We sell 220 V servo drives to builders of robots, machine tools and conveyors, and need a 750 W AC servo motor with a holding brake and position feedback to go with them.
Our works winds, machines and assembles motors.

1. Output: 750 W at 3000 rpm, with 2.39 N m continuous and 7.17 N m peak. The drive has a 300 V link, gives up to 4.5 A continuous and 13 A peak, and can be set to the motor's pole count.
2. Rotor inertia: at most 1.6 kg cm².
3. Brake: holds 3.2 N m without power and releases on 24 V ±10 % at no more than 0.8 A. It only holds a stopped shaft, which may rock by 1.5 degrees.
4. Mounting: 80 mm square face, pilot 70 +0/-0.02 and 4 high, four 6.5 holes on a 90 circle at 45 degrees. Customers fit M6 cap screws from the motor's side, with a straight key.
5. Shaft: 19 h6 for 30 mm, tip 35 mm before the face, keyway for a 6 x 6 x 22 key, M6 end thread.
6. Shaft loads: 335 N across, 20 mm before the face, and 167 N either way along the axis. Bearing life: 20,000 h at 3000 rpm.
7. Room: at most 220 mm behind the face and 60 mm from the axis to the highest point. Mass: at most 4.5 kg.
8. Feedback: 2500 lines, index and three commutation signals on 5 V, through a male DE-15 plug. Power and brake have separate four-way and two-way plugs. All plugs lie in dry ducts.
9. Protection: IP65 for the body, IP54 at the shaft exit, 40 °C ambient.
10. Leads: replaceable without taking the motor apart. A pull of 80 N must not reach the connections.
11. Volume: 10,000 a year, at a works cost of 90 euros or less.
12. Limits of the works: tooling money is tight, so tools should serve more than one piece where they can. The winding machine needs 2 mm between finished coils. We have no clean room.

---

**Where the length goes**

The face fixes an 80 mm square, so the free dimension is length, 220 mm at most. Three things need a share of it: the motor, the brake and the encoder. I put them in that order behind the face, with the front bearing in the flange and the rear bearing between brake and encoder. The rear bearing could sit straight behind the winding instead, but then the encoder would hang some 50 mm beyond it, and its disc would follow every bend of the shaft.

The side load acts 37 mm ahead of the front bearing's middle, and the bearings are 143.5 mm apart. The front one therefore carries 335 x (143.5 + 37) / 143.5 = 421 N, the rear one 86 N. In front I take a sealed 6204, held both ways by shoulders and circlips. Its worst axial load is 167 N plus 60 N from the rear wave washer. The equivalent load is about 0.56 x 421 + 1.9 x 227 = 667 N, and with a rating of 12.7 kN the life is (12,700 / 667)³ = 6,900 million turns, or 38,000 h. The rear 6202 floats in its seat with 0.02 mm of play. An aluminium body grows more than the steel shaft, by about 143 x 11e-6 x 60 = 0.1 mm at 60 K, and the washer takes that up. Both bearings are clearance class C3, because the press fits would use up the clearance of normal ones.

**Torque without inertia**

I choose six poles and nine teeth with one coil each. Eight poles with twelve teeth would add three more 2 mm lanes for the winding needle. At a coil depth of 8.25 mm they cost 50 mm² of the 745 mm² of copper room.

The stator is 75 mm across and 60 mm long, with a 42.5 mm bore. A 46 mm bore at that length would bring the inertia to about 1.8 kg cm². Shortening the stack for equal torque still leaves about 1.7, with shallower slots. With 42.5, the magnets give 0.134 kg x (1.85 cm)² = 0.46 kg cm², the core about 0.47, and I estimate 1.38 for the whole rotor. The magnets reach 41 mm across and a 0.2 mm glass band holds them, which leaves a running gap of 0.55 mm.

Each coil has 51 turns of 0.75 mm wire. I estimate 41 V per 1000 rpm, so the torque constant is 1.73 x 41 / 104.7 = 0.68 N m/A. At 3.9 A that is 2.65 N m cold, and about 2.4 with the magnets at 100 °C. At 3000 rpm the back EMF is 123 V, well within what a 300 V link can drive. The copper loses 3.9² x 9 x 0.33 ohm = 45 W cold and about 60 W hot.

Cogging repeats every 20 degrees, so the rotor is two stacks set 10 degrees apart. One sheet serves both: its key sits 5 degrees off a magnet rib, and the second stack is turned over. Sheets of 0.5 mm M400-50A are enough at 150 Hz, and at 1.2 million of each kind a year they are stamped in progressive dies.

**A brake that fits the same bore**

A permanent-magnet brake would have no play, but it needs its own magnets and releases only within a band of voltage. The cost aim decides for springs and an electromagnet. Six springs of 44 N press an armature on a friction disc, and the disc on a counter plate. Two faces from 40 to 53 mm have a mean radius of 23.4 mm, so the torque is 2 x 0.35 x 264 N x 23.4 mm = 4.3 N m, and 3.5 if the friction drops to 0.28. With a single face the springs would need about 530 N. The magnet, hot and at 21.6 V, pulls an estimated 440 N across the 0.2 mm gap, so it could not open such a brake.

The coil has 41 ohm and takes 0.59 A at 24 V. Three spacers, ground in sets, fix the gap. The disc floats on a square hub with 0.05 mm of play a side, and the hub is keyed to the shaft.

**One section for the body**

The M6 screws and their key must pass along the motor, so all the body behind the flange has four corner channels. They clear a 10 mm screw head by 0.25 mm. Between them lie eight lobes that take the M4 body screws. A single cast housing would need a large die and long cores. I cut two tubes from one 6063 extrusion instead, 95 mm for the stator and 41 mm for the brake, so one die serves both. The flange, brake plate, rear shield and end cover carry webs, bosses and spigots, so they are die-cast in A380 and turned only where they locate or seal. Casting asks for draft, cored holes and 0.5 mm of stock on those faces.

The stator is shrunk into its tube with 0.09 mm. Aluminium outgrows steel by 11e-6 x 75 mm per kelvin, so that fit is gone at about 110 K above room temperature. Two 3 mm pins in a notch of the stack therefore carry the torque.

The shaft is turned from heat-treated 42CrMo4 and ground on its seats. It steps down both ways from a 26 mm collar, so each piece slides on from its own end.

**Leads that go in last**

Leads soldered to the winding would have to be threaded through the body, and a damaged one would mean a strip-down. I bring the phases back to a fixed header that stands on the connection ring and reaches over the brake's magnet in a trough. The brake coil has its own socket beside it, and the encoder its plug further back. All three face up under two moulded outlet boxes. The leads plug in from above, and earth has its own screw on bare metal.

Each jacket carries a crimped ferrule rated at 100 N. Forked ribs in the box hold its flange. Box gaskets are squeezed from 1.5 to 1.2 mm, when the boxes' feet touch metal. Five O-rings seal the body, and a 20 x 35 lip seal the shaft.

The encoder is bought complete, as there is no clean room. A flat on the shaft clocks it to the rotor, and slots in its spring plate give 10 degrees each way for phasing.

**Putting it together**

The wound stator drops into the hot housing. The rotor, already in the flange with its bearing, goes in from the front on a jig, which holds the shaft true until the rear shield is on. The brake's magnet, plate and housing follow as one module. Then come springs, armature, spacers, hub, disc and counter plate, with the coil fed so that the disc finds its place freely. Rear bearing, shield, encoder and cover close the motor, and the leads come last.

**Check against the brief**

- Speed: 3000 rpm needs 123 V and the winding's own drop, and a 300 V link gives about 210 V. Met.
- Continuous torque: about 2.4 N m hot, with hardly any margin, before the drag of seal, bearings and iron. The current must go above 3.9 A, within the drive's 4.5, and the heating be worked out for it. To be tested, with the winding temperature at 40 °C ambient; there is no temperature sensor.
- Peak torque: an estimated 7.6 N m cold at 11.7 A. With hot magnets that current gives about 6.9, some 4 % short of 7.17, which takes 11.7 x 7.17 / 6.9 = 12.2 A. The drive's limit for this motor is therefore set to 12.5 A, and 6.9 x 12.5 / 11.7 makes 7.4 N m hot. The 12 A of the inner phase plug and the power plug's contacts is a continuous rating, which short peaks may pass. Not shown, as the 3 % in hand rests on an estimate; the torque is to be tested with hot magnets, and the drive can be set to 13 A if it falls short.
- Inertia: 1.38 kg cm² estimated against 1.6; to be tested.
- Brake torque: the worst case is a friction of 0.28 with the gap worn to 0.35 mm, where the springs have lost about 4 %. Springs of 41 N would hold only 3.1 N m there. With 44 N each it is 2 x 0.28 x 6 x 44 N x 0.96 x 23.4 mm = 3.3 N m against 3.2. Springs under 42.4 N would miss, so their load tolerance must be fixed before this counts as met; the holding torque is to be tested with the worn gap too.
- Brake release: 0.64 A at 26.4 V against 0.8, met. Opening at 21.6 V hot is to be tested, with the new gap and with one worn to 0.35 mm, where the magnet is weaker and the springs still press with 253 N. That pull must be worked out first, and the coil or the allowed wear changed if it is too low.
- Rocking: 0.1 / 9 rad at the hub and 0.1 / 30 at the armature make 0.83 degrees, about 0.9 with the hub's bore play, against 1.5. Met.
- Face and shaft: 80 mm square, pilot 69.99 x 4, four 6.5 holes on 90, shaft end 18.994 x 30 with a 6 x 22 keyway and M6 thread; met, though the screw-head clearance is tight.
- Shaft loads: 335 N x 37 mm on the 19.5 mm relief groove makes 17 N/mm², perhaps 50 with the notch, against some 400 that 42CrMo4 bears in rotating bending. Along the axis, the front bearing's circlips bear some kilonewtons against 167 N. Met.
- Bearing life: 38,000 h of fatigue life against 20,000, met by calculation. The grease life is to be tested.
- Room: 10 + 95 + 10 + 41 + 35 + 6 = 197 mm long against 220 and 52 mm above the axis against 60, met. Mass: about 4 kg against 4.5, met.
- Feedback and plugs: 2500 lines, index and U, V, W on 5 V through a male DE-15, with four ways for power and two for the brake; met. The plugs are unsealed and rely on the dry ducts.
- IP65 and IP54: to be tested.
- Leads: replaceable by opening one box, met. The 80 N pull is to be tested on the moulded forks.
- Coil spacing: 2 mm square across the gap as drawn, with nothing to spare. Measured across the tooth that is 2 / cos 20° = 2.13 mm, as 2 mm there would leave the needle only 1.9. The 51 turns must fill 65 % of their room, which a trial winding must show.
- Cost: not costed; the sum against 90 euros is due before release. The spring brake, the shared extrusion and the single rotor sheet serve it, and the last two also save tools.

The open tests and sums hold up the motor's release, those of the brake above all, because a raised load may hang on it.

design.py (build123d, millimetres) builds the pieces and their assembly, and ends with product, the parts list, where each made piece names the folder of its shop programs. Its other words: bodies: what moves as one, the first standing still; joins: how the copies of a body hold; joints: a tree, each at 0 in the pose drawn; after: joints that move first; stops: copies that meet at the end of a range; springs: their two ends; cables: drawn only; order: each copy with the way it comes from, and how far; show: about six seconds of the product at work; stands: false if it is held, hung or bolted down; mounted: what a wall, door or bench holds; in_place: wound, tied or threaded where it sits; yearly: how many are made in a year; spec: the ratings, loads, sizes and flows of such a product; drives: what moves each axis; tools: tool points with their payload. Part 1 of 3:

FILE: design.py
"""750 W AC servo motor on an 80 mm flange, with a 24 V holding brake and a 2500-line encoder.

Pieces on the motor's axis are built with z toward the rear and y up. Z_ names are stations behind the mounting face.
"""
import math

from build123d import *


# Body outline
SIDE = 80
CHANNEL = 26.5  # from the centre to the walls of the corner channels, which clear the mounting bolts
LOBE_R = 4.5
CHANNEL_R = 5.5
LOBE_HOLE = (22, 35)  # each of the eight lobes can take a screw
FLANGE_L, HOUSING_L, PLATE_L, BRAKE_HOUSING_L, SHIELD_L, COVER_L = 10, 95, 10, 41, 35, 3
Z_HOUSING = FLANGE_L
Z_PLATE = Z_HOUSING + HOUSING_L
Z_BRAKE_HOUSING = Z_PLATE + PLATE_L
Z_SHIELD = Z_BRAKE_HOUSING + BRAKE_HOUSING_L
Z_COVER = Z_SHIELD + SHIELD_L
DOME_D, DOME_H = 72, 3
PRY_NOTCH, PRY_AT = (6, 1.5), 37.2  # width and height, in two corner channels of the cover and outside its O-ring

# Die castings
STOCK = 0.5  # on faces that are machined
DRAFT, CORE_DRAFT, PIN_DRAFT, SHIELD_DRAFT = 1.5, 3, 2, 0.8  # degrees
CAST_R = 1
RIB_W = 3
LOBE_CORE, HOLE_CORE, THREAD_CORE = 6, 4, 2.5  # pins that core out the lobes: idle ones, and those drilled for M4 or tapped M3

# Spigots and seats between the body's pieces
EXTRUDED_BORE = 73.5
SEAT_D, SEAT_L = 75, 5.5
SPIGOT_L, SPIGOT_BORE, SPIGOT_PLAY = 5, 70, 0.05
CORD, CORD_AT, GROOVE_W, GROOVE_DEEP = 1.5, 2.2, 2, 1.15  # O-ring, squeezed by 23 %
COVER_SEAT_D = 72
LEAD_IN = 0.5

# Threads: pitch, clearance hole, and in blind holes the tapped and the drilled depth
PITCH = {2.5: 0.45, 3: 0.5, 4: 0.7, 6: 1}
CLEAR = {2.5: 2.9, 3: 3.4, 4: 4.5}
BLIND = {2.5: (4, 4.7), 3: (10, 12), 4: (13, 16), 6: (25, 28)}
DRILL_POINT = 140
HEAD_POCKET, HEAD_DEEP = 8, 5  # for the M4 body screws
TIE_BORE, TIE_DEEP, TIE_L = 7.4, 4.5, 90  # the long screws from the rear shield to the stator housing

# Front flange: the 80 mm servo face, pilot 70 +0/-0.02, and four holes on a circle of 90
FLANGE_R, EAR_T = 12, 9
PILOT_D, PILOT_H, PILOT_PLAY = 70, 4, 0.01
BOLT_CIRCLE, BOLT_HOLE = 90, 6.5
POCKET_D = (52, 64)
POCKET_DEEP = 8  # deep enough to core out the wall round the seal
RIBS, RIB_TOP, POCKET_R = 8, 2.5, 1.5
BACK_POCKET_D, BACK_POCKET_DEEP = (55.5, SPIGOT_BORE), 8
RECESS_D, RECESS_DEEP = 42, 4
SEAL_D, SEAL_W, Z_SEAL = 35, 5, 3
SEAL_FIT = 0.08  # as pressed in; a new case is about 0.2 over its seat
SEAL_LIP_D = 31  # the shoulder behind the seal
FRONT_BEARING, Z_FRONT_BEARING = (20, 47, 14), 10  # 6204
FRONT_SEAT_D = FRONT_BEARING[1] - 0.02  # N7
RING_RELIEF_D, RING_RELIEF = 41.5, 0.7  # keeps the shoulder off the inner ring
BOSS_D, Z_BOSS_END = 54, 28.5

# Circlips: groove diameter and width, thickness, lug height, width opposite the gap, plier hole, gap
BORE_CLIP = (49.5, 1.85, 1.75, 6.4, 4.4, 2.5, 7.3)  # DIN 472 47 x 1.75
SHAFT_CLIP = (19, 1.3, 1.2, 4, 2.6, 2, 3.6)  # DIN 471 20 x 1.2
ROTOR_CLIP = (21, 1.3, 1.2, 4.2, 2.8, 2, 3.6)  # DIN 471 22 x 1.2

# Stator: nine teeth, 51 turns of 0.75 mm wire on each, three coils a phase, in star; 41 V per 1000 rpm
SHEET, SHEETS = 0.5, 120
STACK_L = SHEET * SHEETS
Z_STACK = 38.5
SHRINK_FIT = 0.09
STATOR_PIN, Z_STATOR_PINS, PIN_FIT = (3, 5), (56, 93), 0.03  # under the labels; the stack's notch slides along them as it is shrunk in
STATOR_NOTCH, NOTCH_PLAY = STATOR_PIN[0] + 0.1, 0.2
STATOR_BORE = 42.5
TEETH, TOOTH_W, SLOT_OPENING, SLOT_R = 9, 7.5, 2.6, 0.5
SHOE_TIP, SHOE_BACK, YOKE_AT, SLOT_BACK = 1, 22.6, 32.3, 33.3  # the last three from the centre: two along the tooth, one along the slot
PEG_D, PEG_AT, PEG_L, PEG_TEETH, PEG_EAR = 2.5, 35, 3, (3, 6), (3, 1)  # the ear's width and thickness
LINER_T, LINER_OUT = 0.25, 2.5  # the liners stand out of the stack and lap the insulators: 2.75 of creepage from wire to steel
INSULATOR_T, INSULATOR_D, CAP_R, WALL_DRAFT = 3, (STATOR_BORE + 0.2, 69.2), 1, 0.6
FENCE_W, FENCE_H, WALL_H = 12, 7.5, 11  # a coil lies between its tooth's fence and the outer wall, which screens it from the body
COIL_AT = (23.8, YOKE_AT - LINER_T)  # 41 mm2 a side, which the enamelled wire fills to 65 %
COIL_GAP = 2  # between neighbours and square to their sides, for the winding needle
WIRE_D, WRAP_TURNS, TAIL_L = 0.75, 3, 7.5
TERMINAL_D, TERMINAL_L, TERMINAL_DEEP, TERMINAL_KNURL = 1, 9, 3, 0.06  # a pin in the fence for each coil end
TERMINAL_AT, TERMINAL_APART = 22.4, 9.2
RING_D, RING_T, PIN_HOLE = (30, 68), 1.6, 1.3  # connection ring
RING_PEG, RING_PEG_AT, RING_PEG_TEETH, RING_NOTCH = (1.8, 3.2), 33.4, (2, 5, 7), 2  # unevenly spaced: the ring goes on one way only
Z_RING = Z_STACK + STACK_L + WALL_H

# Rotor: six poles in two rows, half a cogging period apart
POLES, ROWS, SKEW = 6, 2, 10
CORE_D, CORE_BORE = 34, 22
STACK_ROOM = 0.5  # each stack is counted to its length within half a sheet, and the circlip goes in behind the longest pair
Z_ROTOR_CLIP = Z_STACK + STACK_L + STACK_ROOM
CORE_SEAT_L = STACK_L + STACK_ROOM + 3.5  # the stacks lie between the collar and a circlip
CORE_RIB = (1, 0.8)  # width, height
CORE_KEY, CORE_KEY_PLAY = (4, 0.7), (0.04, 0.2)  # a tang in the bore, half the skew off a rib; the second stack is turned over
BALANCE_HOLE, BALANCE_AT = 3, 14  # they lighten the core and take the balancing putty
MAGNET_T, MAGNET_EDGE, GLUE = 3.5, 1.4, 0.04
BAND_T = 0.2

# Brake plate
PLATE_WEB_AT, PLATE_WEB = 9.5, 3.5
BRAKE_PILOT_D, BRAKE_PILOT_H = 26, 1.5
SHAFT_WAY = 23
WINDOW_AT, WINDOW_W, WINDOW_ARC = 30.8, 6.4, (74, 20)  # for the phase header: where the arc starts, and its span

# Brake: six springs of 44 N on two faces at a mean radius of 23.4 give 4.3 N m, for a rating of 3.2.
# Hot and at 21.6 V, the 14 W coil pulls 440 N over the new gap; it must also open the brake when the gap has worn to 0.35, which is to be tested
Z_BRAKE = Z_PLATE + PLATE_WEB_AT + PLATE_WEB
BRAKE_D, BRAKE_L = 68, 20
COIL_GROOVE_D, COIL_GROOVE_DEEP, POTTING_T = (36, 52), 16, 0.3
BRAKE_CIRCLE, BRAKE_THREAD = 60, 3
SPRINGS, SPRING_D, SPRING_WIRE, SPRING_COILS, SPRING_FREE = 6, 5, 0.9, 8, 15.85
SPRING_POCKET, SPRING_DEEP = 5.3, 12
TROUGH_W, TROUGH_FLOOR = 20, 27.7  # along the coil body's top, for the phase header and the brake's socket
BRAKE_LEAD_HOLE, BRAKE_GROMMET_BORE, BRAKE_GROMMET_L = 4, 3, 2.3
AIR_GAP, ARMATURE_T, DISC_T, COUNTER_T = 0.2, 3.8, 5.2, 2.8  # both plates are ground from strip
SPACER_D, SPACER_BORE, SPACER_PLAY = 6, 3.2, 0.1
SPACER_L = AIR_GAP + ARMATURE_T + DISC_T  # ground in sets of three, to give the gap within 0.02
DISC_D, COUNTER_D, FACE_BORE = 53, 70, 40
DISC_RELIEF = 0.5  # inside the friction face, on the armature's side
HUB_AF, HUB_R, HUB_L, HUB_PLAY = 24, 3, 11, 0.05  # with the bore's play, the braked shaft rocks 0.9 degrees
HUB_BORE = 15.04  # 15 F8: it slides over the rear bearing's seat
SHIM = (15.1, 21, 1)  # DIN 988 15 x 21 x 1, the rear bearing's shoulder
HUB_KEY, HUB_KEY_IN_SHAFT, HUB_KEY_IN_HUB = (5, 10), 3, 2.3  # DIN 6885 A 5 x 5 x 10, both keyways P9
Z_ARMATURE = Z_BRAKE + BRAKE_L + AIR_GAP
Z_DISC = Z_ARMATURE + ARMATURE_T
Z_COUNTER = Z_DISC + DISC_T
Z_HUB = Z_DISC + 1  # clear of the armature

# Sockets under the power box, which take the leads' plugs from above
Z_SOCKETS = 133
HEADER, HEADER_AT, HEADER_HEAD = (11.5, 4.6), (3, 28), 3.4  # section, the middle of its underside, and how far it runs on past its plug's middle
HEADER_PITCH, HEADER_PIN, HEADER_ROWS, HEADER_TAIL = 3.5, 0.8, (0.9, 3.8), 0.5  # its tails stand in two rows, for creepage on the ring
PHASE_PLUG, PHASE_PLUG_IN, PHASE_CONTACT_D = (10, 4.5, 8.7), 3, 2  # across, along, high; and how deep it sits
BRAKE_SOCKET, BRAKE_SOCKET_AT = (5.7, 7.4, 7), -6.2
COIL_PLUG, COIL_PLUG_IN, COIL_PLUG_PITCH, COIL_PIN_D = (4.1, 5.7, 7.8), 5, 2.5, 0.7
SOCKET_PLAY, SOCKET_KEY = 0.1, (1.2, 0.5)

# Rear shield and encoder
REAR_BEARING, Z_REAR_BEARING = (15, 35, 11), Z_HUB + HUB_L + SHIM[2]  # 6202
FLOAT_PLAY = 0.02
WAVE = (29, 34.6, 0.4, 1.7)  # bore, outside, sheet, working height; 3.8 high when free
KEYWAY_FLOOR = REAR_BEARING[0] / 2 - HUB_KEY_IN_SHAFT
SHIELD_WEB_BACK, REAR_BOSS_D, SHIELD_RIBS = 15, 42, 6
ENCODER_PAD_H, ENCODER_PAD_D, ENCODER_SCREWS = 1, 8, 54
Z_ENCODER = Z_SHIELD + SHIELD_WEB_BACK + ENCODER_PAD_H
ENCODER_D, ENCODER_L, ENCODER_BORE, ENCODER_SEAT = 44, 21, 9, 11
ENCODER_HUB_D, ENCODER_HUB_L, ENCODER_BOARD_AT = 15, 14, 12
ENCODER_FLAT, ENCODER_FLAT_L = 3.8, 6  # from the axis, in line with the rotor's key: it clocks the commutation tracks to the magnets
ENCODER_TRIM = 10  # degrees each way, in the spring plate's slots
ENCODER_PLUG, ENCODER_PLUG_AT, ENCODER_PLUG_TOP = (15, 4), 9, 28

# Shaft: output end 19 h6 with a keyway for a DIN 6885 A 6 x 6 x 22 key, which is packed loose
SHAFT_D, SHAFT_OUT, SHAFT_END_L = 19, 35, 30
KEYWAY, KEYWAY_DEEP, KEYWAY_FROM_TIP = (6, 22), 3.5, 4
SHAFT_TURN = -15  # the keyway's angle from the top
END_THREAD, TIP_CHAMFER, CENTRE_SINK = 6, 0.8, 0.6
COLLAR_D = 26
RELIEF_W, RELIEF_DEEP = 1.3, 0.25  # at each ground shoulder
BEARING_FIT, CORE_FIT, SLIP_FIT = 0.012, 0.025, 0.02

# Outlet boxes
Z_BOXES = (117, 160)
BOX_W, BOX_L, BOX_H, BOX_TOP_W, BOX_EAVE, BOX_TAIL, BOX_EDGE = 32, 30, 10.8, 20, 5.8, 8, 0.6
BOX_WALL, BOX_CHANNEL = 1.8, 19.8
BOX_SCREW_X, BOX_SCREW_Y, BOX_POCKET, BOX_SEAT = 13.5, (6, 24), 5, 3.5
BOX_FOOT, FOOT_PLAY = (3, 5), 0.15  # each screw clamps a foot to the metal, which limits the gasket's squeeze
GASKET_T, GASKET_SEATED, GASKET_WEB = 1.5, 1.2, 3
GASKET_LAND = 2.2  # what each screw boss presses between the gasket's notch and the room
LEAD_D, LEAD_APART, LEAD_UP = 6.5, 10, 4
PORT_W, BUSH_SQUEEZE, BUSH_D, BUSH_LIP, BUSH_BITE = 8.2, 0.2, 9.6, 1, 0.2
# Each jacket carries a crimped hexagon ferrule. Two forked ribs hold its flange against pull and push, and its flats against twist
FERRULE_AF, FERRULE_L, FERRULE_BORE, FERRULE_FLANGE = 6.8, 4.5, 5.7, (8.8, 7.8, 0.8)
FORK_T, FORK_PLAY = 1.5, 0.1
FERRULE_AT = BOX_WALL + BUSH_LIP + FORK_PLAY
WIRE_SLOT, WIRE_SLOT_R, WIRE_SLOT_Y = (18, 13), 3.5, (14, 20)  # under the front and the rear box
TOP_WALL = 10  # what is cut this deep goes through it
EARTH_AT = (5.5, 23.5)  # under the front box, on metal that is masked from the paint

# Labels: size, and the centre's place on the top face
LABEL_T, LABEL_R = 0.1, 1.5
WARNING_D, WARNING_AT = 21, (0, 11)
RATING, RATING_AT = (25, 40), (0, 66)
SERIAL, SERIAL_AT = (20, 10), (7, 93)

PLUG_W, PLUG_L, PLUG_PITCH, PLUG_WALL, PLUG_MOUTH, PLUG_WEB = 13, 26, 6.2, 0.9, 8, 7
PLUG_RIB, PLUG_CATCH = (1.5, 1.2), (1.2, 3, 4)  # how far each stands out, and its length; the catch's width
POWER_PLUG_H, POWER_PLUG_AT, POWER_PLUG_TURN = 14, (115, 48.5), -8
BRAKE_PLUG_H, BRAKE_PLUG_AT, BRAKE_PLUG_TURN = 8, (85, 51), -16
SLEEVE_L, SLEEVE_NECK = 30, 13
DSUB_AT = (158.5, 24)  # DE-15 male: the front of its flange
DSUB_FLANGE, DSUB_SCREWS, DSUB_SHELL, DSUB_PINS = (30.8, 12.5, 0.8), 25, (17.9, 9.3, 6), (2.29, 1.98)
HOOD_H, HOOD_EAR, HOOD_BODY, HOOD_TAIL, HOOD_SCREW = 15, (31.5, 6), (19, 27), (12, 42), (6.5, 28.5)


def polar(radius, angle):
    return radius * math.cos(math.radians(angle)), radius * math.sin(math.radians(angle))


def turned(point, angle):
    c, s = polar(1, angle)
    return point[0] * c - point[1] * s, point[0] * s + point[1] * c


def lean(height, angle=CORE_DRAFT):
    return height * math.tan(math.radians(angle))


FRONT_SCREWS = [turned(LOBE_HOLE[::-1], 90 * k) for k in range(4)]  # flange screws and long screws
OTHER_SCREWS = [turned(LOBE_HOLE, 90 * k) for k in range(4)]  # plate screws and cover screws
BOLTS = [polar(BOLT_CIRCLE / 2, 45 + 90 * k) for k in range(4)]
BRAKE_SCREWS = [polar(BRAKE_CIRCLE / 2, 120 * k - 90) for k in range(3)]
SPRING_SEATS = [polar(BRAKE_CIRCLE / 2, 360 / SPRINGS * k) for k in range(SPRINGS)]
ENCODER_MOUNTS = [(side * ENCODER_SCREWS / 2, 0) for side in (-1, 1)]
BOX_SCREWS = [(side * BOX_SCREW_X, y) for y in BOX_SCREW_Y for side in (-1, 1)]
BOX_FEET = [(math.copysign((BOX_W - BOX_FOOT[0]) / 2, x), y) for x, y in BOX_SCREWS]
TOOTH_ANGLES = [90 + 360 / TEETH * k for k in range(TEETH)]
PEG_SEATS = [polar(PEG_AT, TOOTH_ANGLES[k]) for k in PEG_TEETH]
TERMINALS = [[turned((TERMINAL_AT, side * TERMINAL_APART / 2), angle) for side in (-1, 1)] for angle in TOOTH_ANGLES]
TERMINAL_SEATS = [seat for pair in TERMINALS for seat in pair]
HEADER_TAILS = [(k * HEADER_PITCH, HEADER_ROWS[k == 0]) for k in (1, 0, -1)]  # U, V, W
PHASE_PADS = [(HEADER_AT[0] + x, HEADER_AT[1] + y) for x, y in HEADER_TAILS]
BODY_CORNERS = [(*turned((x, y), 90 * k), r) for k in range(4)
                for x, y, r in ((SIDE / 2, CHANNEL, LOBE_R), (CHANNEL, CHANNEL, CHANNEL_R), (CHANNEL, SIDE / 2, LOBE_R))]


def outline(corners, plane=Plane.XY):
    """A face through corners (x, y), or (x, y, radius) where they are rounded."""
    with BuildSketch(plane) as face:
        with BuildLine():
            Polyline(*[corner[:2] for corner in corners], close=True)
        make_face()
        for corner in corners:
            if len(corner) > 2:
                fillet(face.vertices().sort_by_distance((*corner[:2], 0))[0], corner[2])
    return face.sketch


def section(*corners):
    """Half a section through the axis, from (radius, z) corners."""
    return outline(corners, Plane.XZ)


def band(bore, outside, z0, z1):
    return section((bore / 2, z0), (outside / 2, z0), (outside / 2, z1), (bore / 2, z1))


def ribbed_pockets(inner, outer, deep):
    """A ring of cast pockets with ribs between them, by its diameters at the mouth, from z = 0 down."""
    with BuildPart() as cores:
        with BuildSketch() as mouths:
            Circle(outer / 2)
            Circle(inner / 2, mode=Mode.SUBTRACT)
            with PolarLocations((inner + outer) / 4, RIBS):
                Rectangle(outer - inner, RIB_TOP, mode=Mode.SUBTRACT)
            fillet(mouths.vertices(), POCKET_R)
        extrude(amount=deep, dir=(0, 0, -1), taper=CORE_DRAFT)
        fillet(cores.edges().group_by(Axis.Z)[0], 0.8 * CAST_R)
    return cores.part


def spigot_path(face, way, seat=SEAT_D):
    """A spigot with its O-ring groove, from the root to the tip."""
    r, root = (seat - SPIGOT_PLAY) / 2, seat / 2 - GROOVE_DEEP
    near, far = CORD_AT - GROOVE_W / 2, CORD_AT + GROOVE_W / 2
    steps = [(r, 0), (r, near), (root, near), (root, far), (r, far), (r, SPIGOT_L - LEAD_IN), (r - LEAD_IN, SPIGOT_L)]
    return [(radius, face + way * along) for radius, along in steps]


def spigot_cut(face, way, seat=SEAT_D):
    return section((SIDE, face), *spigot_path(face, way, seat), (SIDE, face + way * SPIGOT_L))


def seat_cut(face, way, depth, seat=SEAT_D):
    """A bored seat with its lead-in."""
    r = seat / 2
    return section((0, face), (r + LEAD_IN, face), (r, face + way * LEAD_IN), (r, face + way * depth), (0, face + way * depth))


def tapped_hole(size):
    """A blind tapped hole, from z = 0 down."""
    thread, deep = BLIND[size]
    core = (size - PITCH[size]) / 2
    with BuildPart() as hole:
        revolve(section((0, 0), (size / 2, 0), (size / 2, -thread), (core, -thread), (core, -deep),
                        (0, -deep - lean(core, 90 - DRILL_POINT / 2))), Axis.Z)
    return hole.part


def core_pin(mouth, deep):
    """A cored hole, from z = 0 down."""
    with BuildPart() as pin:
        revolve(section((0, 0), (mouth / 2, 0), (mouth / 2 - lean(deep, PIN_DRAFT), -deep), (0, -deep)), Axis.Z)
    return pin.part


def facing(z, way):
    """A work plane across the axis that looks to the rear (1) or to the front (-1)."""
    return Plane((0, 0, z), (1, 0, 0), (0, 0, way))


def on_face(points, z, way):
    return [Location(Plane((x, y, z), (1, 0, 0), (0, 0, way))) for x, y in points]


def top_face(y):
    """The body's top face under a box that starts at y; its x and y are the box's."""
    return Plane((0, SIDE / 2, y), (-1, 0, 0), (0, 1, 0))


# ---------------------------------------------------------------- body

def front_flange_casting():
    front, back = -PILOT_H, FLANGE_L + SPIGOT_L
    pilot, spigot, boss = PILOT_D / 2 + STOCK, SEAT_D / 2 + STOCK, BOSS_D / 2
    seal, bearing = SEAL_D / 2 - STOCK, FRONT_BEARING[1] / 2 - STOCK
    floor, seal_floor, bearing_floor = front + RECESS_DEEP, Z_SEAL + SEAL_W - STOCK, Z_FRONT_BEARING + STOCK
    relief = Z_FRONT_BEARING - RING_RELIEF
    with BuildPart() as flange:
        with BuildSketch(Plane.XY.offset(EAR_T)):
            RectangleRounded(SIDE, SIDE, FLANGE_R)
        extrude(amount=EAR_T + STOCK, dir=(0, 0, -1), taper=DRAFT)
        extrude(outline(BODY_CORNERS, Plane.XY.offset(EAR_T)), amount=FLANGE_L - EAR_T + STOCK, taper=DRAFT)
        revolve(section((0, front), (pilot, front), (pilot + lean(PILOT_H), 0), (spigot + lean(SPIGOT_L), FLANGE_L), (spigot, back), (0, back)), Axis.Z)
        revolve(section((0, back), (boss + lean(Z_BOSS_END - back, DRAFT), back), (boss, Z_BOSS_END), (0, Z_BOSS_END)), Axis.Z)
        with Locations(facing(front, -1)):
            add(ribbed_pockets(*POCKET_D, POCKET_DEEP), mode=Mode.SUBTRACT)
        with Locations(Location((0, 0, back), 180 / RIBS)):  # staggered, so that the ribs' roots don't meet
            add(ribbed_pockets(*BACK_POCKET_D, BACK_POCKET_DEEP), mode=Mode.SUBTRACT)
        # recess, seal seat and bearing seat
        revolve(section((0, front), (RECESS_D / 2, front), (RECESS_D / 2 - lean(RECESS_DEEP), floor, CAST_R), (seal, floor),
                        (seal - lean(seal_floor - floor, PIN_DRAFT), seal_floor, CAST_R / 2), (SEAL_LIP_D / 2 + lean(relief - seal_floor), seal_floor), (SEAL_LIP_D / 2, relief),
                        (RING_RELIEF_D / 2, relief, CAST_R / 2), (RING_RELIEF_D / 2 + lean(bearing_floor - relief), bearing_floor),
                        (bearing - lean(Z_BOSS_END - bearing_floor, DRAFT), bearing_floor, CAST_R),
                        (bearing, Z_BOSS_END), (0, Z_BOSS_END)), Axis.Z, mode=Mode.SUBTRACT)
        # pockets for the body screws, open to the sides
        with BuildSketch(Plane.XY.offset(-STOCK)):
            with PolarLocations(0, 4):
                with Locations((LOBE_HOLE[1] + HEAD_POCKET / 2, LOBE_HOLE[0])):
                    SlotCenterToCenter(HEAD_POCKET, HEAD_POCKET + lean(HEAD_DEEP))
        extrude(amount=HEAD_DEEP + STOCK, taper=CORE_DRAFT, mode=Mode.SUBTRACT)
        with BuildSketch(Plane.XY.offset(-STOCK)):
            with Locations(*BOLTS):
                Circle(BOLT_HOLE / 2 - LEAD_IN / 2)
        extrude(amount=EAR_T + STOCK, taper=CORE_DRAFT, mode=Mode.SUBTRACT)
        for seats, size in ((FRONT_SCREWS, HOLE_CORE), (OTHER_SCREWS, LOBE_CORE)):
            with Locations(*on_face(seats, FLANGE_L + STOCK, 1)):
                add(core_pin(size, FLANGE_L - HEAD_DEEP + 2), mode=Mode.SUBTRACT)
    return flange.part


def make_front_flange():
    pilot, seat_end = (PILOT_D - PILOT_PLAY) / 2, Z_FRONT_BEARING + FRONT_BEARING[2]
    with BuildPart() as flange:
        add(front_flange_casting())
        revolve(section((SIDE, 0), (pilot, 0), (pilot, LEAD_IN - PILOT_H), (pilot - LEAD_IN, -PILOT_H), (SIDE, -PILOT_H)), Axis.Z, mode=Mode.SUBTRACT)
        revolve(seat_cut(RECESS_DEEP - PILOT_H, 1, Z_SEAL + SEAL_W + PILOT_H - RECESS_DEEP, SEAL_D), Axis.Z, mode=Mode.SUBTRACT)
        revolve(seat_cut(-PILOT_H, 1, LEAD_IN + STOCK, RECESS_D - 2 * lean(LEAD_IN + STOCK)), Axis.Z, mode=Mode.SUBTRACT)
        revolve(spigot_cut(FLANGE_L, 1), Axis.Z, mode=Mode.SUBTRACT)
        revolve(seat_cut(Z_BOSS_END, -1, Z_BOSS_END - Z_FRONT_BEARING, FRONT_SEAT_D), Axis.Z, mode=Mode.SUBTRACT)
        revolve(band(0, BORE_CLIP[0], seat_end, seat_end + BORE_CLIP[1]), Axis.Z, mode=Mode.SUBTRACT)
        with Locations(*BOLTS):
            Hole(BOLT_HOLE / 2)
        with Locations(*FRONT_SCREWS):
            Hole(CLEAR[4] / 2)
    return flange.part


def extrusion(length):
    with BuildPart() as tube:
        extrude(outline(BODY_CORNERS), amount=length)
        Hole(EXTRUDED_BORE / 2)
    return tube.part


def make_stator_housing():
    shoulder = Z_STACK - Z_HOUSING
    with BuildPart() as housing:
        add(extrusion(HOUSING_L))
        revolve(seat_cut(0, 1, SEAT_L), Axis.Z, mode=Mode.SUBTRACT)
        revolve(seat_cut(HOUSING_L, -1, HOUSING_L - shoulder), Axis.Z, mode=Mode.SUBTRACT)
        with Locations(*on_face(FRONT_SCREWS, 0, -1), *on_face(FRONT_SCREWS, HOUSING_L, 1)):
            add(tapped_hole(4), mode=Mode.SUBTRACT)
        with Locations(*[top_face(z - Z_HOUSING) for z in Z_STATOR_PINS]):
            Hole((STATOR_PIN[0] - PIN_FIT) / 2, TOP_WALL)
    return housing.part


def brake_plate_casting():
    front, back, web = -SPIGOT_L, PLATE_L + SPIGOT_L, PLATE_WEB_AT + PLATE_WEB
    spigot, bore, pilot = SEAT_D / 2 + STOCK, SPIGOT_BORE / 2, BRAKE_PILOT_D / 2 + STOCK
    with BuildPart() as plate:
        extrude(outline(BODY_CORNERS, Plane.XY.offset(PLATE_L + STOCK)), amount=PLATE_L + 2 * STOCK, dir=(0, 0, -1), taper=DRAFT)
        revolve(section((0, front), (spigot, front), (spigot + lean(SPIGOT_L), 0), (spigot + lean(SPIGOT_L), PLATE_L), (spigot, back), (0, back)), Axis.Z)
        revolve(section((0, front), (bore, front), (bore - lean(PLATE_WEB_AT - front, DRAFT), PLATE_WEB_AT, CAST_R), (SHAFT_WAY / 2 + lean(PLATE_WEB), PLATE_WEB_AT),
                        (SHAFT_WAY / 2, web + STOCK), (SHAFT_WAY / 2 + lean(BRAKE_PILOT_H), web + BRAKE_PILOT_H), (pilot, web + BRAKE_PILOT_H),
                        (pilot + lean(BRAKE_PILOT_H), web + STOCK, CAST_R / 2), (bore - STOCK - lean(back - web), web + STOCK, CAST_R),
                        (bore - STOCK, back), (0, back)), Axis.Z, mode=Mode.SUBTRACT)
        with BuildSketch(Plane.XY.offset(PLATE_WEB_AT - CAST_R)):
            SlotArc(CenterArc((0, 0), WINDOW_AT, *WINDOW_ARC, mode=Mode.PRIVATE), WINDOW_W + 2 * lean(PLATE_WEB))
        extrude(amount=PLATE_WEB + STOCK + CAST_R, dir=(0, 0, 1), taper=CORE_DRAFT, mode=Mode.SUBTRACT)
        # pockets for the plate's screws, open to the corner channels
        with BuildSketch(Plane.XY.offset(-STOCK)):
            with PolarLocations(0, 4):
                with Locations((LOBE_HOLE[0] + LOBE_CORE / 2, LOBE_HOLE[1])):
                    SlotCenterToCenter(LOBE_CORE, LOBE_CORE)
        extrude(amount=HEAD_DEEP + STOCK, taper=PIN_DRAFT, mode=Mode.SUBTRACT)
        with Locations(*on_face(FRONT_SCREWS + OTHER_SCREWS, -STOCK, -1)):
            add(core_pin(HOLE_CORE, PLATE_L + 2 * STOCK), mode=Mode.SUBTRACT)
    return plate.part


def make_brake_plate():
    web, pilot = PLATE_WEB_AT + PLATE_WEB, (BRAKE_PILOT_D - SPIGOT_PLAY) / 2
    with BuildPart() as plate:
        add(brake_plate_casting())
        revolve(spigot_cut(0, -1), Axis.Z, mode=Mode.SUBTRACT)
        revolve(spigot_cut(PLATE_L, 1), Axis.Z, mode=Mode.SUBTRACT)
        revolve(section((pilot, web), (SPIGOT_BORE / 2, web), (SPIGOT_BORE / 2, PLATE_L + SPIGOT_L), (pilot - LEAD_IN, PLATE_L + SPIGOT_L),
                        (pilot - LEAD_IN, web + BRAKE_PILOT_H), (pilot, web + BRAKE_PILOT_H - LEAD_IN)), Axis.Z, mode=Mode.SUBTRACT)
        with Locations(*FRONT_SCREWS):
            Hole(CLEAR[4] / 2)
        with Locations(*on_face(OTHER_SCREWS, 0, -1)):
            CounterBoreHole(CLEAR[4] / 2, TIE_BORE / 2, HEAD_DEEP)
        with Locations(*on_face(BRAKE_SCREWS, PLATE_WEB_AT, -1)):
            add(countersink(BRAKE_THREAD, PLATE_WEB), mode=Mode.SUBTRACT)
    return plate.part


def countersink(size, deep):
    """A clearance hole for an ISO 10642 head, from z = 0 down."""
    head, hole = 1.12 * size, CLEAR[size] / 2
    with BuildPart() as sink:
        revolve(section((0, 0), (head, 0), (hole, hole - head), (hole, -deep), (0, -deep)), Axis.Z)
    return sink.part


def wire_slot(along):
    """The way through a top wall under a box, from z = 0 down."""
    with BuildPart() as slot:
        with BuildSketch():
            with Locations((0, along)):
                RectangleRounded(*WIRE_SLOT, WIRE_SLOT_R)
        extrude(amount=-TOP_WALL)
    return slot.part


def make_brake_housing():
    with BuildPart() as housing:
        add(extrusion(BRAKE_HOUSING_L))
        revolve(seat_cut(0, 1, SEAT_L), Axis.Z, mode=Mode.SUBTRACT)
        revolve(seat_cut(BRAKE_HOUSING_L, -1, SEAT_L), Axis.Z, mode=Mode.SUBTRACT)
        with Locations(*FRONT_SCREWS):
            Hole(CLEAR[4] / 2)
        with Locations(*on_face(OTHER_SCREWS, 0, -1)):
            add(tapped_hole(4), mode=Mode.SUBTRACT)
        with Locations(top_face(Z_BOXES[0] - Z_BRAKE_HOUSING)):
            add(wire_slot(WIRE_SLOT_Y[0]), mode=Mode.SUBTRACT)
            with Locations(*BOX_SCREWS):
                add(tapped_hole(2.5), mode=Mode.SUBTRACT)  # blind, as they lie outside the gasket
            with Locations(EARTH_AT):
                Hole(3 / 2, TOP_WALL)  # M3
    return housing.part


REAR_SEAT = (Z_REAR_BEARING - Z_SHIELD, Z_REAR_BEARING - Z_SHIELD + REAR_BEARING[2] + WAVE[3])  # mouth and floor, in the shield


def rear_shield_casting():
    front, back, (mouth, floor) = -SPIGOT_L, SHIELD_L + STOCK, REAR_SEAT
    spigot, bore, boss = SEAT_D / 2 + STOCK, SPIGOT_BORE / 2, REAR_BOSS_D / 2
    seat, room, way = REAR_BEARING[1] / 2 - STOCK, COVER_SEAT_D / 2 - STOCK, SHAFT_WAY / 2
    with BuildPart() as shield:
        extrude(outline(BODY_CORNERS, Plane.XY.offset(back)), amount=back + STOCK, dir=(0, 0, -1), taper=SHIELD_DRAFT)
        with BuildSketch(Plane.XY.offset(back)):  # the top carries stock, to be milled level under the box
            with Locations((0, SIDE / 2 - 1)):
                Rectangle(2 * (CHANNEL - LOBE_R), 4)
        extrude(amount=back + STOCK, dir=(0, 0, -1), taper=SHIELD_DRAFT)
        revolve(section((0, front), (spigot, front), (spigot + lean(SPIGOT_L), 0), (0, 0)), Axis.Z)
        revolve(section((0, front), (bore, front), (bore - lean(floor - front), floor, CAST_R), (boss + lean(floor - mouth), floor, CAST_R), (boss, mouth),
                        (seat, mouth), (seat - lean(floor - mouth, 2), floor - STOCK, CAST_R), (way + lean(SHIELD_WEB_BACK - floor), floor - STOCK), (way, SHIELD_WEB_BACK),
                        (room - lean(back - SHIELD_WEB_BACK, 2), SHIELD_WEB_BACK, CAST_R), (room, back), (0, back)), Axis.Z, mode=Mode.SUBTRACT)
        with BuildSketch(Plane.XY.offset(floor + CAST_R)):
            with PolarLocations((boss + bore) / 2, SHIELD_RIBS, 180 / SHIELD_RIBS):
                Rectangle(bore - boss + 2, RIB_W)
        extrude(amount=floor + CAST_R, dir=(0, 0, -1), taper=CORE_DRAFT)
        for rise in (ENCODER_PAD_H + CAST_R, -SPIGOT_L):
            with BuildSketch(Plane.XY.offset(SHIELD_WEB_BACK - CAST_R)):
                with Locations(*ENCODER_MOUNTS):
                    Circle(ENCODER_PAD_D / 2)
            extrude(amount=abs(rise), dir=(0, 0, math.copysign(1, rise)), taper=CORE_DRAFT)
        for seats, z, way, size, deep in ((FRONT_SCREWS, -STOCK, -1, HOLE_CORE, SHIELD_L / 2), (FRONT_SCREWS, back, 1, HOLE_CORE, SHIELD_L / 2 + 2 * STOCK),
                                          (FRONT_SCREWS, back, 1, LOBE_CORE, TIE_DEEP), (OTHER_SCREWS, -STOCK, -1, LOBE_CORE, SHIELD_L - BLIND[3][1] - 2),
                                          (OTHER_SCREWS, back, 1, THREAD_CORE, 3 * THREAD_CORE)):
            with Locations(*on_face(seats, z, way)):
                add(core_pin(size, deep), mode=Mode.SUBTRACT)
    return shield.part


def make_rear_shield():
    mouth, floor = REAR_SEAT
    with BuildPart() as shield:
        add(rear_shield_casting())
        revolve(spigot_cut(0, -1), Axis.Z, mode=Mode.SUBTRACT)
        revolve(seat_cut(mouth, 1, floor - mouth, REAR_BEARING[1] + FLOAT_PLAY), Axis.Z, mode=Mode.SUBTRACT)
        split(bisect_by=Plane.XY.offset(SHIELD_L), keep=Keep.BOTTOM)
        revolve(seat_cut(SHIELD_L, -1, SEAT_L, COVER_SEAT_D), Axis.Z, mode=Mode.SUBTRACT)
        with BuildSketch(top_face(0)):
            Rectangle(SIDE, 2 * SIDE)
        extrude(amount=2, mode=Mode.SUBTRACT)
        with Locations(*on_face(FRONT_SCREWS, SHIELD_L, 1)):
            CounterBoreHole(CLEAR[4] / 2, TIE_BORE / 2, TIE_DEEP)
        with Locations(*on_face(OTHER_SCREWS, SHIELD_L, 1)):
            add(tapped_hole(3), mode=Mode.SUBTRACT)
        with Locations(*ENCODER_MOUNTS):
            Hole(3 / 2)  # M3
        with Locations(top_face(Z_BOXES[1] - Z_SHIELD)):
            add(wire_slot(WIRE_SLOT_Y[1]), mode=Mode.SUBTRACT)
            with Locations(*BOX_SCREWS):
                add(tapped_hole(2.5), mode=Mode.SUBTRACT)
    return shield.part


def pry_notches():
    """A screwdriver's blade goes in here and lifts the cover off its O-ring."""
    wide, high = PRY_NOTCH
    with BuildPart() as notches:
        with BuildSketch(Plane.XY.offset(-STOCK)):
            with PolarLocations(PRY_AT, 2, 45):
                RectangleRounded(wide, wide, CAST_R / 2, align=(Align.MIN, Align.CENTER))
        extrude(amount=high + STOCK, taper=CORE_DRAFT)
    return notches.part


def end_cover_casting():
    front, top = -SPIGOT_L, COVER_L + DOME_H
    spigot, bore, wall = COVER_SEAT_D / 2 + STOCK, COVER_SEAT_D / 2 - 3, 2.5
    with BuildPart() as cover:
        extrude(outline(BODY_CORNERS, Plane.XY.offset(-STOCK)), amount=COVER_L + STOCK, taper=DRAFT)
        revolve(section((0, front), (spigot, front), (spigot + lean(SPIGOT_L), 0), (DOME_D / 2, 0), (DOME_D / 2, COVER_L),
                        (DOME_D / 2 - lean(DOME_H), top, 1.5), (0, top)), Axis.Z)
        revolve(section((0, front), (bore, front), (bore - lean(top - wall - front), top - wall, 1.5), (0, top - wall)), Axis.Z, mode=Mode.SUBTRACT)
        add(pry_notches(), mode=Mode.SUBTRACT)
    return cover.part


def make_end_cover():
    with BuildPart() as cover:
        add(end_cover_casting())
        revolve(spigot_cut(0, -1, COVER_SEAT_D), Axis.Z, mode=Mode.SUBTRACT)
        with Locations(*on_face(OTHER_SCREWS, COVER_L, 1)):
            add(countersink(3, COVER_L), mode=Mode.SUBTRACT)
    return cover.part


# ---------------------------------------------------------------- stator

def slot_corners(less=0.0):
    """One slot about +x, from the bore round the yoke and back; less: how far inside the steel's edge."""
    half, mouth = 180 / TEETH, SLOT_OPENING / 2
    tip = math.sqrt((STATOR_BORE / 2) ** 2 - mouth**2)
    flank = [(*turned((u, less + TOOTH_W / 2), -half), SLOT_R - less) for u in (SHOE_BACK + less, YOKE_AT - less)]
    along, across = polar(1, half)
    back = (SLOT_BACK - less, ((SLOT_BACK - less) * along - YOKE_AT + less) / across, SLOT_R - less)
    side = [(tip - 1, -mouth), (tip + SHOE_TIP + less, -mouth), *flank, back]
    return [*side, *[(x, -y, *r) for x, y, *r in side[::-1]]]


SLOT_ANGLES = [angle + 180 / TEETH for angle in TOOTH_ANGLES]


def make_stator_lamination():
    with BuildPart() as sheet:
        with BuildSketch():
            Circle((SEAT_D + SHRINK_FIT) / 2)
            Circle(STATOR_BORE / 2, mode=Mode.SUBTRACT)
            with PolarLocations(0, TEETH, SLOT_ANGLES[0]):
                add(outline(slot_corners()), mode=Mode.SUBTRACT)
            with Locations(*PEG_SEATS):
                Circle(PEG_D / 2, mode=Mode.SUBTRACT)
            with Locations((0, SIDE / 2)):
                RectangleRounded(STATOR_NOTCH, 2 * (STATOR_PIN[1] + NOTCH_PLAY), SLOT_R, mode=Mode.SUBTRACT)
        extrude(amount=SHEET)
    return sheet.part


def slot_backs(less):
    """The line that the slots' backs make round the stator."""
    with BuildSketch() as backs:
        RegularPolygon(YOKE_AT - less, TEETH, major_radius=False, rotation=SLOT_ANGLES[0])
        RegularPolygon(SLOT_BACK - less, TEETH, major_radius=False, rotation=TOOTH_ANGLES[0], mode=Mode.INTERSECT)
        fillet(backs.vertices(), SLOT_R - less)
    return backs.sketch


def make_end_insulator():
    """A plate with the sheet's own teeth and slots, so that the liners lie against its edges. The fences overhang the liners and keep them in."""
    bore, outside = INSULATOR_D[0] / 2, INSULATOR_D[1] / 2
    with BuildPart() as room:  # for the coils, and the slots under it; from the wall's top
        with BuildSketch():
            add(slot_backs(-lean(WALL_H, WALL_DRAFT)))
        extrude(amount=WALL_H - INSULATOR_T, taper=WALL_DRAFT)
        with BuildSketch(Plane.XY.offset(WALL_H - INSULATOR_T)):
            with PolarLocations(0, TEETH, SLOT_ANGLES[0]):
                add(outline(slot_corners(-lean(INSULATOR_T, WALL_DRAFT))))
        extrude(amount=INSULATOR_T, taper=WALL_DRAFT)
    with BuildPart() as cap_edges:
        with BuildSketch(Plane.YZ.offset(COIL_AT[0])):
            with Locations((0, INSULATOR_T)):
                Rectangle(TOOTH_W + CAP_R, CAP_R, align=(Align.CENTER, Align.MAX))
                RectangleRounded(TOOTH_W, INSULATOR_T, CAP_R, align=(Align.CENTER, Align.MAX), mode=Mode.SUBTRACT)
        extrude(amount=YOKE_AT - SLOT_R - COIL_AT[0])
    with BuildPart() as insulator:
        with BuildSketch():
            Circle(outside)
        extrude(amount=WALL_H, taper=1)
        Hole(bore)
        with Locations(Plane((0, 0, WALL_H), (-1, 0, 0), (0, 0, -1))):
            add(room.part, mode=Mode.SUBTRACT)
        with BuildSketch(Plane.XY.offset(INSULATOR_T)):  # fences
            with PolarLocations(COIL_AT[0], TEETH, TOOTH_ANGLES[0]):
                Rectangle(FENCE_W / 3, FENCE_W, align=(Align.MAX, Align.CENTER))
            Circle(bore, mode=Mode.SUBTRACT)
        extrude(amount=FENCE_H - INSULATOR_T, taper=WALL_DRAFT)
        with PolarLocations(0, TEETH, TOOTH_ANGLES[0]):
            add(cap_edges.part, mode=Mode.SUBTRACT)
        with Locations(*on_face(TERMINAL_SEATS, FENCE_H, 1)):
            Hole(TERMINAL_D / 2, TERMINAL_DEEP)
        with BuildSketch(Plane.XY.offset(WALL_H)):
            with Locations(*[polar(RING_PEG_AT, TOOTH_ANGLES[k]) for k in RING_PEG_TEETH]):
                Circle(RING_PEG[0] / 2)
        extrude(amount=RING_PEG[1], taper=PIN_DRAFT)
        with BuildSketch():
            with Locations(*PEG_SEATS):
                Circle(PEG_EAR[0] / 2)
        extrude(amount=PEG_EAR[1])
        with BuildSketch():
            with Locations(*PEG_SEATS):
                Circle(PEG_D / 2 - 0.05)
        extrude(amount=PEG_L, dir=(0, 0, -1), taper=PIN_DRAFT)
    return insulator.part


def make_slot_liner():
    steel, paper = slot_corners(0.01)[1:-1], slot_corners(LINER_T)[1:-1]
    with BuildPart() as liner:
        extrude(outline([*steel, *paper[::-1]], Plane.XY.offset(-LINER_OUT)), amount=STACK_L + 2 * LINER_OUT, dir=(0, 0, 1))
    return liner.part


def make_coil():
    """On the tooth along +x. Each end is led over the fence and wrapped round its pin."""
    wide, long, fence = TOOTH_W + 2 * LINER_T, STACK_L + 2 * INSULATOR_T, STACK_L + FENCE_H
    ends = [(TERMINAL_AT, side * TERMINAL_APART / 2) for side in (-1, 1)]
    with BuildPart() as coil:
        for at in COIL_AT:
            build = lean(at, 180 / TEETH) - COIL_GAP / 2 / polar(1, 180 / TEETH)[0] - wide / 2
            with BuildSketch(Plane((at, 0, STACK_L / 2), (0, 1, 0), (1, 0, 0))):
                RectangleRounded(wide + 2 * build, long + 2 * build, build)
        loft(ruled=True)
        with Locations((0, 0, STACK_L / 2)):
            Box(SIDE, wide, long, mode=Mode.SUBTRACT)
            with Locations((COIL_AT[1], 0, 0)):  # the liner's round corners
                Box(LINER_T, wide + LINER_T, long, mode=Mode.SUBTRACT)
        for side in (-1, 1):
            back = polar(SLOT_BACK - LINER_T, side * 180 / TEETH)
            split(bisect_by=Plane((*back, 0), z_dir=(*back, 0)), keep=Keep.BOTTOM)
        with BuildSketch(Plane.YZ.offset(TERMINAL_AT)):
            with Locations(*[(y, fence + WIRE_D) for x, y in ends]):
                Circle(WIRE_D / 2)
        extrude(amount=TAIL_L)
        for d, mode in ((TERMINAL_D + 2 * WIRE_D, Mode.ADD), (TERMINAL_D, Mode.SUBTRACT)):
            with BuildSketch(Plane.XY.offset(fence)):
                with Locations(*ends):
                    Circle(d / 2)
            extrude(amount=WRAP_TURNS * WIRE_D, mode=mode)
    return coil.part


def make_terminal_pin():
    r, foot, tip = TERMINAL_D / 2, (TERMINAL_D + TERMINAL_KNURL) / 2, TERMINAL_D / 4
    with BuildPart() as pin:
        revolve(section((0, 0), (tip, 0), (foot, tip), (foot, TERMINAL_DEEP), (r, TERMINAL_DEEP), (r, TERMINAL_L - LEAD_IN), (tip, TERMINAL_L), (0, TERMINAL_L)), Axis.Z)
    return pin.part


def make_connection_ring():
    with BuildPart() as board:
        with BuildSketch():
            Circle(RING_D[1] / 2)
            Circle(RING_D[0] / 2, mode=Mode.SUBTRACT)
            with Locations(*TERMINAL_SEATS, *PHASE_PADS):
                Circle(PIN_HOLE / 2, mode=Mode.SUBTRACT)
            for k in RING_PEG_TEETH:
                with PolarLocations(RING_PEG_AT + RING_NOTCH / 2, 1, TOOTH_ANGLES[k]):
                    SlotCenterToCenter(RING_NOTCH, RING_NOTCH, mode=Mode.SUBTRACT)
        extrude(amount=RING_T)
    return board.part


# ---------------------------------------------------------------- rotor

# Each step of the shaft, from the tip: diameter, and the station at which it ends
SHAFT_STEPS = [
    (SHAFT_D - 0.006, SHAFT_END_L - SHAFT_OUT),
    (FRONT_BEARING[0] + BEARING_FIT, Z_FRONT_BEARING + FRONT_BEARING[2]),
    (COLLAR_D, Z_STACK),
    (CORE_BORE + CORE_FIT, Z_STACK + CORE_SEAT_L),
    (FRONT_BEARING[0], Z_HUB),
    (REAR_BEARING[0] + BEARING_FIT, Z_REAR_BEARING + REAR_BEARING[2] + 1),
    (ENCODER_BORE - SLIP_FIT, Z_ENCODER + ENCODER_SEAT),
]
COLLAR = 2  # the largest step; each of the others has its lead-in at the end away from it
SHAFT_GROOVES = [  # diameter, from, width
    (SHAFT_CLIP[0], Z_FRONT_BEARING - SHAFT_CLIP[1], SHAFT_CLIP[1]),
    (ROTOR_CLIP[0], Z_ROTOR_CLIP, ROTOR_CLIP[1]),
    (FRONT_BEARING[0] - 2 * RELIEF_DEEP, SHAFT_STEPS[1][1] - RELIEF_W, RELIEF_W),
    *[(round(SHAFT_STEPS[k][0]) - 2 * RELIEF_DEEP, SHAFT_STEPS[k - 1][1], RELIEF_W) for k in (3, 5, 6)],
]
SHAFT_KEYWAYS = {  # width and length, floor, middle
    "output keyway": (KEYWAY, SHAFT_D / 2 - KEYWAY_DEEP, KEYWAY_FROM_TIP + KEYWAY[1] / 2 - SHAFT_OUT),
    "rotor keyway": ((CORE_KEY[0], CORE_SEAT_L + CORE_KEY[0]), CORE_BORE / 2 - CORE_KEY[1] - CORE_KEY_PLAY[1], Z_STACK + CORE_SEAT_L / 2),
    "hub keyway": (HUB_KEY, KEYWAY_FLOOR, Z_HUB + HUB_L / 2),
}
POLE_ANGLES = [360 / POLES * k - SKEW / 2 for k in range(POLES)]


def shaft_path(steps=SHAFT_STEPS):
    """The shaft's outline from the tip to the encoder end, as (radius, station)."""
    path, start = [], -SHAFT_OUT
    for k, (d, end) in enumerate(steps):
        edge = TIP_CHAMFER if k == 0 else LEAD_IN
        foot = [] if k == 1 else [(d / 2 - edge, start)]  # the first step is all lead-in
        path += [*foot, (d / 2, start + edge)] if k <= COLLAR else [(d / 2, start)]
        path += [(d / 2, end - edge), (d / 2 - edge, end)] if k >= COLLAR else [(d / 2, end)]
        start = end
    return path


def make_shaft():
    tip, tail = -SHAFT_OUT, SHAFT_STEPS[-1][1]
    with BuildPart() as shaft:
        revolve(section((0, tip), *shaft_path(), (0, tail)), Axis.Z)
        for d, start, wide in SHAFT_GROOVES:
            revolve(band(d, COLLAR_D, start, start + wide), Axis.Z, mode=Mode.SUBTRACT)
        for size, z, way in ((END_THREAD, tip, -1), (3, tail, 1)):
            with Locations(facing(z, way)):
                add(tapped_hole(size), mode=Mode.SUBTRACT)
            mouth = size / 2 + CENTRE_SINK
            revolve(section((0, z), (mouth, z), (0, z - way * lean(mouth, 60))), Axis.Z, mode=Mode.SUBTRACT)  # 60 degree centre
        for (wide, long), floor, middle in SHAFT_KEYWAYS.values():
            with BuildSketch(Plane((0, floor, middle), (0, 0, 1), (0, 1, 0))):
                SlotOverall(long, wide)
            extrude(amount=wide, mode=Mode.SUBTRACT)
        with Locations((0, ENCODER_FLAT, tail)):
            Box(ENCODER_BORE, ENCODER_BORE, ENCODER_FLAT_L, align=(Align.CENTER, Align.MIN, Align.MAX), mode=Mode.SUBTRACT)
    return shaft.part


def make_rotor_lamination():
    with BuildPart() as sheet:
        with BuildSketch():
            Circle(CORE_D / 2)
            with PolarLocations(CORE_D / 2, POLES, POLE_ANGLES[0] + 180 / POLES):
                Rectangle(2 * CORE_RIB[1], CORE_RIB[0])
            Circle(CORE_BORE / 2, mode=Mode.SUBTRACT)
            with Locations((0, CORE_BORE / 2)):
                RectangleRounded(CORE_KEY[0] - CORE_KEY_PLAY[0], 2 * CORE_KEY[1], SLOT_R / 2)
            with PolarLocations(BALANCE_AT, POLES, POLE_ANGLES[0]):
                Circle(BALANCE_HOLE / 2, mode=Mode.SUBTRACT)
        extrude(amount=SHEET)
    return sheet.part


def make_magnet():
    seat, clear = CORE_D / 2 + GLUE, -CORE_RIB[0] / 2 - 0.1
    foot, edge = [turned((math.sqrt(r**2 - clear**2), clear), 180 / POLES) for r in (seat, CORE_D / 2 + MAGNET_EDGE)]
    with BuildPart() as magnet:
        with BuildSketch():
            with BuildLine():
                ThreePointArc(foot, (seat, 0), (foot[0], -foot[1]))
                ThreePointArc(edge, (CORE_D / 2 + MAGNET_T, 0), (edge[0], -edge[1]))
                Line(foot, edge)
                Line((foot[0], -foot[1]), (edge[0], -edge[1]))
            make_face()
        extrude(amount=STACK_L / ROWS - 0.1, dir=(0, 0, 1))
    return magnet.part


def tube(bore, outside, length):
    with BuildPart() as piece:
        revolve(band(bore, outside, 0, length), Axis.Z)
    return piece.part


def make_magnet_band():
    return tube(CORE_D + 2 * MAGNET_T, CORE_D + 2 * (MAGNET_T + BAND_T), STACK_L)


# ---------------------------------------------------------------- brake

def brake_lead_way():
    """From the trough's floor into the coil's groove."""
    with BuildPart() as way:
        with BuildSketch(Plane.XZ.offset(-TROUGH_FLOOR)):
            with Locations((BRAKE_SOCKET_AT, Z_SOCKETS - Z_BRAKE)):
                Circle(BRAKE_LEAD_HOLE / 2)
        extrude(amount=BRAKE_LEAD_HOLE)
    return way.part

def make_coil_body():
    r = BRAKE_D / 2
    with BuildPart() as body:
        revolve(section((SHAFT_WAY / 2, 0), (r - LEAD_IN, 0), (r, LEAD_IN), (r, BRAKE_L - LEAD_IN), (r - LEAD_IN, BRAKE_L), (SHAFT_WAY / 2, BRAKE_L)), Axis.Z)
        revolve(seat_cut(0, 1, BRAKE_PILOT_H + LEAD_IN, BRAKE_PILOT_D), Axis.Z, mode=Mode.SUBTRACT)
        revolve(band(*COIL_GROOVE_D, BRAKE_L - COIL_GROOVE_DEEP, BRAKE_L), Axis.Z, mode=Mode.SUBTRACT)
        with Locations(*on_face(SPRING_SEATS, BRAKE_L, 1)):
            Hole(SPRING_POCKET / 2, SPRING_DEEP)
        with Locations(*BRAKE_SCREWS):
            Hole(BRAKE_THREAD / 2)  # tapped right through: the plate's screws from the front, the counter plate's from the rear
        with Locations((0, TROUGH_FLOOR, 0)):
            Box(TROUGH_W, r, BRAKE_L, align=(Align.CENTER, Align.MIN, Align.MIN), mode=Mode.SUBTRACT)
        add(brake_lead_way(), mode=Mode.SUBTRACT)
    return body.part


def make_brake_coil():
    return tube(COIL_GROOVE_D[0] + 2 * POTTING_T, COIL_GROOVE_D[1] - 2 * POTTING_T, COIL_GROOVE_DEEP - 3 * POTTING_T)


def make_brake_potting():
    floor = BRAKE_L - COIL_GROOVE_DEEP
    with BuildPart() as resin:
        revolve(band(*COIL_GROOVE_D, floor, BRAKE_L - POTTING_T), Axis.Z)
        with Locations((0, 0, floor)):
            add(make_brake_coil(), mode=Mode.SUBTRACT)
        add(brake_lead_way(), mode=Mode.SUBTRACT)
    return resin.part


def make_brake_grommet():
    return tube(BRAKE_GROMMET_BORE, BRAKE_LEAD_HOLE, BRAKE_GROMMET_L)


def make_brake_spring():
    return tube(SPRING_D - 2 * SPRING_WIRE, SPRING_D, SPRING_DEEP + AIR_GAP)


def make_spacer():
    return tube(SPACER_BORE, SPACER_D, SPACER_L)


def make_armature():
    with BuildPart() as armature:
        with BuildSketch():
            Circle(BRAKE_D / 2)
            Circle(SHAFT_WAY / 2, mode=Mode.SUBTRACT)  # it covers both of the magnet's poles
            with PolarLocations(BRAKE_CIRCLE / 2 + SPACER_D / 2, 3, -90):
                SlotCenterToCenter(SPACER_D, SPACER_D + SPACER_PLAY, mode=Mode.SUBTRACT)  # the spacers take its torque
        extrude(amount=ARMATURE_T)
    return armature.part


def make_counter_plate():
    with BuildPart() as plate:
        with BuildSketch():
            Circle(COUNTER_D / 2)
            Circle(FACE_BORE / 2, mode=Mode.SUBTRACT)
            with Locations(*BRAKE_SCREWS):
                Circle(CLEAR[BRAKE_THREAD] / 2, mode=Mode.SUBTRACT)
        extrude(amount=COUNTER_T)
    return plate.part


def friction_blank(stock=0.0):
    with BuildPart() as disc:
        with BuildSketch(Plane.XY.offset(-stock)):
            Circle(DISC_D / 2)
        extrude(amount=DISC_T + 2 * stock, taper=1)
        with BuildSketch(Plane.XY.offset(DISC_T + stock)):
            RectangleRounded(HUB_AF - 2 * stock, HUB_AF - 2 * stock, HUB_R, rotation=45)
        extrude(amount=DISC_T + 2 * stock, dir=(0, 0, -1), taper=1, mode=Mode.SUBTRACT)
        revolve(section((0, DISC_T - DISC_RELIEF), (FACE_BORE / 2 - DISC_RELIEF, DISC_T - DISC_RELIEF), (FACE_BORE / 2 + stock, DISC_T + stock),
                        (0, DISC_T + stock)), Axis.Z, mode=Mode.SUBTRACT)
    return disc.part


def make_friction_disc():
    with BuildPart() as disc:
        add(friction_blank())
        with BuildSketch():  # cut straight, so that the flats bear over the whole thickness
            RectangleRounded(HUB_AF + 2 * HUB_PLAY, HUB_AF + 2 * HUB_PLAY, HUB_R, rotation=45)
        extrude(amount=DISC_T, mode=Mode.SUBTRACT)
    return disc.part


def hub_form(stock=0.0):
    """With landed lead-ins: in front for the shaft, at the rear for the disc."""
    land = 0.2
    with BuildPart() as hub:
        with BuildSketch():
            RectangleRounded(HUB_AF, HUB_AF, HUB_R, rotation=45)
        extrude(amount=HUB_L - LEAD_IN)
        with BuildSketch(Plane.XY.offset(HUB_L - LEAD_IN)):
            RectangleRounded(HUB_AF - 2 * land, HUB_AF - 2 * land, HUB_R - land, rotation=45)
        extrude(amount=LEAD_IN, taper=45)
        revolve(section((0, 0), (HUB_BORE / 2 + land + LEAD_IN, 0), (HUB_BORE / 2 + land, LEAD_IN), (0, LEAD_IN)), Axis.Z, mode=Mode.SUBTRACT)
        extrude(hub_way(stock), amount=HUB_L, mode=Mode.SUBTRACT)
    return hub.part


def hub_way(stock):
    with BuildSketch() as way:
        Circle(HUB_BORE / 2 - stock)
        RectangleRounded(HUB_KEY[0] - 2 * stock, HUB_BORE / 2 + HUB_KEY_IN_HUB - stock, 0.2, align=(Align.CENTER, Align.MIN))
    return way.sketch


def make_brake_hub():
    return hub_form()


def make_hub_key():
    with BuildPart() as key:
        with BuildSketch():
            SlotOverall(HUB_KEY[1], HUB_KEY[0])
        extrude(amount=HUB_KEY[0])
        chamfer(key.edges().group_by(Axis.Z)[0] + key.edges().group_by(Axis.Z)[-1], 0.3)
    return key.part


# ---------------------------------------------------------------- outlet boxes and labels

POWER_PORTS, ENCODER_PORTS = (-LEAD_APART / 2, LEAD_APART / 2), (0,)


def box_form(wall, half):
    """The box's bevelled form, wall inside its skin and no wider than twice half."""
    top, low, rise = BOX_H - wall, -1 if wall else 0, BOX_H - BOX_EAVE
    side, tail = math.hypot(1, rise / ((BOX_W - BOX_TOP_W) / 2)), math.hypot(1, rise / BOX_TAIL)
    with BuildPart() as form:
        with BuildSketch(Plane.XY.offset(low)):
            with Locations((0, BOX_L / 2)):
                RectangleRounded(2 * half, BOX_L - 2 * wall, CAST_R / (2 if wall else 1))
        extrude(amount=top - low, taper=1)
        for origin, normal in (((BOX_W / 2, 0, BOX_EAVE - wall * side), (rise, 0, (BOX_W - BOX_TOP_W) / 2)),
                               ((-BOX_W / 2, 0, BOX_EAVE - wall * side), (-rise, 0, (BOX_W - BOX_TOP_W) / 2)),
                               ((0, BOX_L, BOX_EAVE - wall * tail), (0, rise, BOX_TAIL))):
            split(bisect_by=Plane(origin, z_dir=normal), keep=Keep.BOTTOM)
    return form.part


def port(wide, plane, flare=0.0):
    """A lead's way through the front wall: round above, open below."""
    with BuildSketch(plane) as way:
        with BuildLine():
            Polyline((-wide / 2, LEAD_UP), (-wide / 2 - flare, 0), (wide / 2 + flare, 0), (wide / 2, LEAD_UP))
            ThreePointArc((wide / 2, LEAD_UP), (0, LEAD_UP + wide / 2), (-wide / 2, LEAD_UP))
        make_face()
    return way.sketch
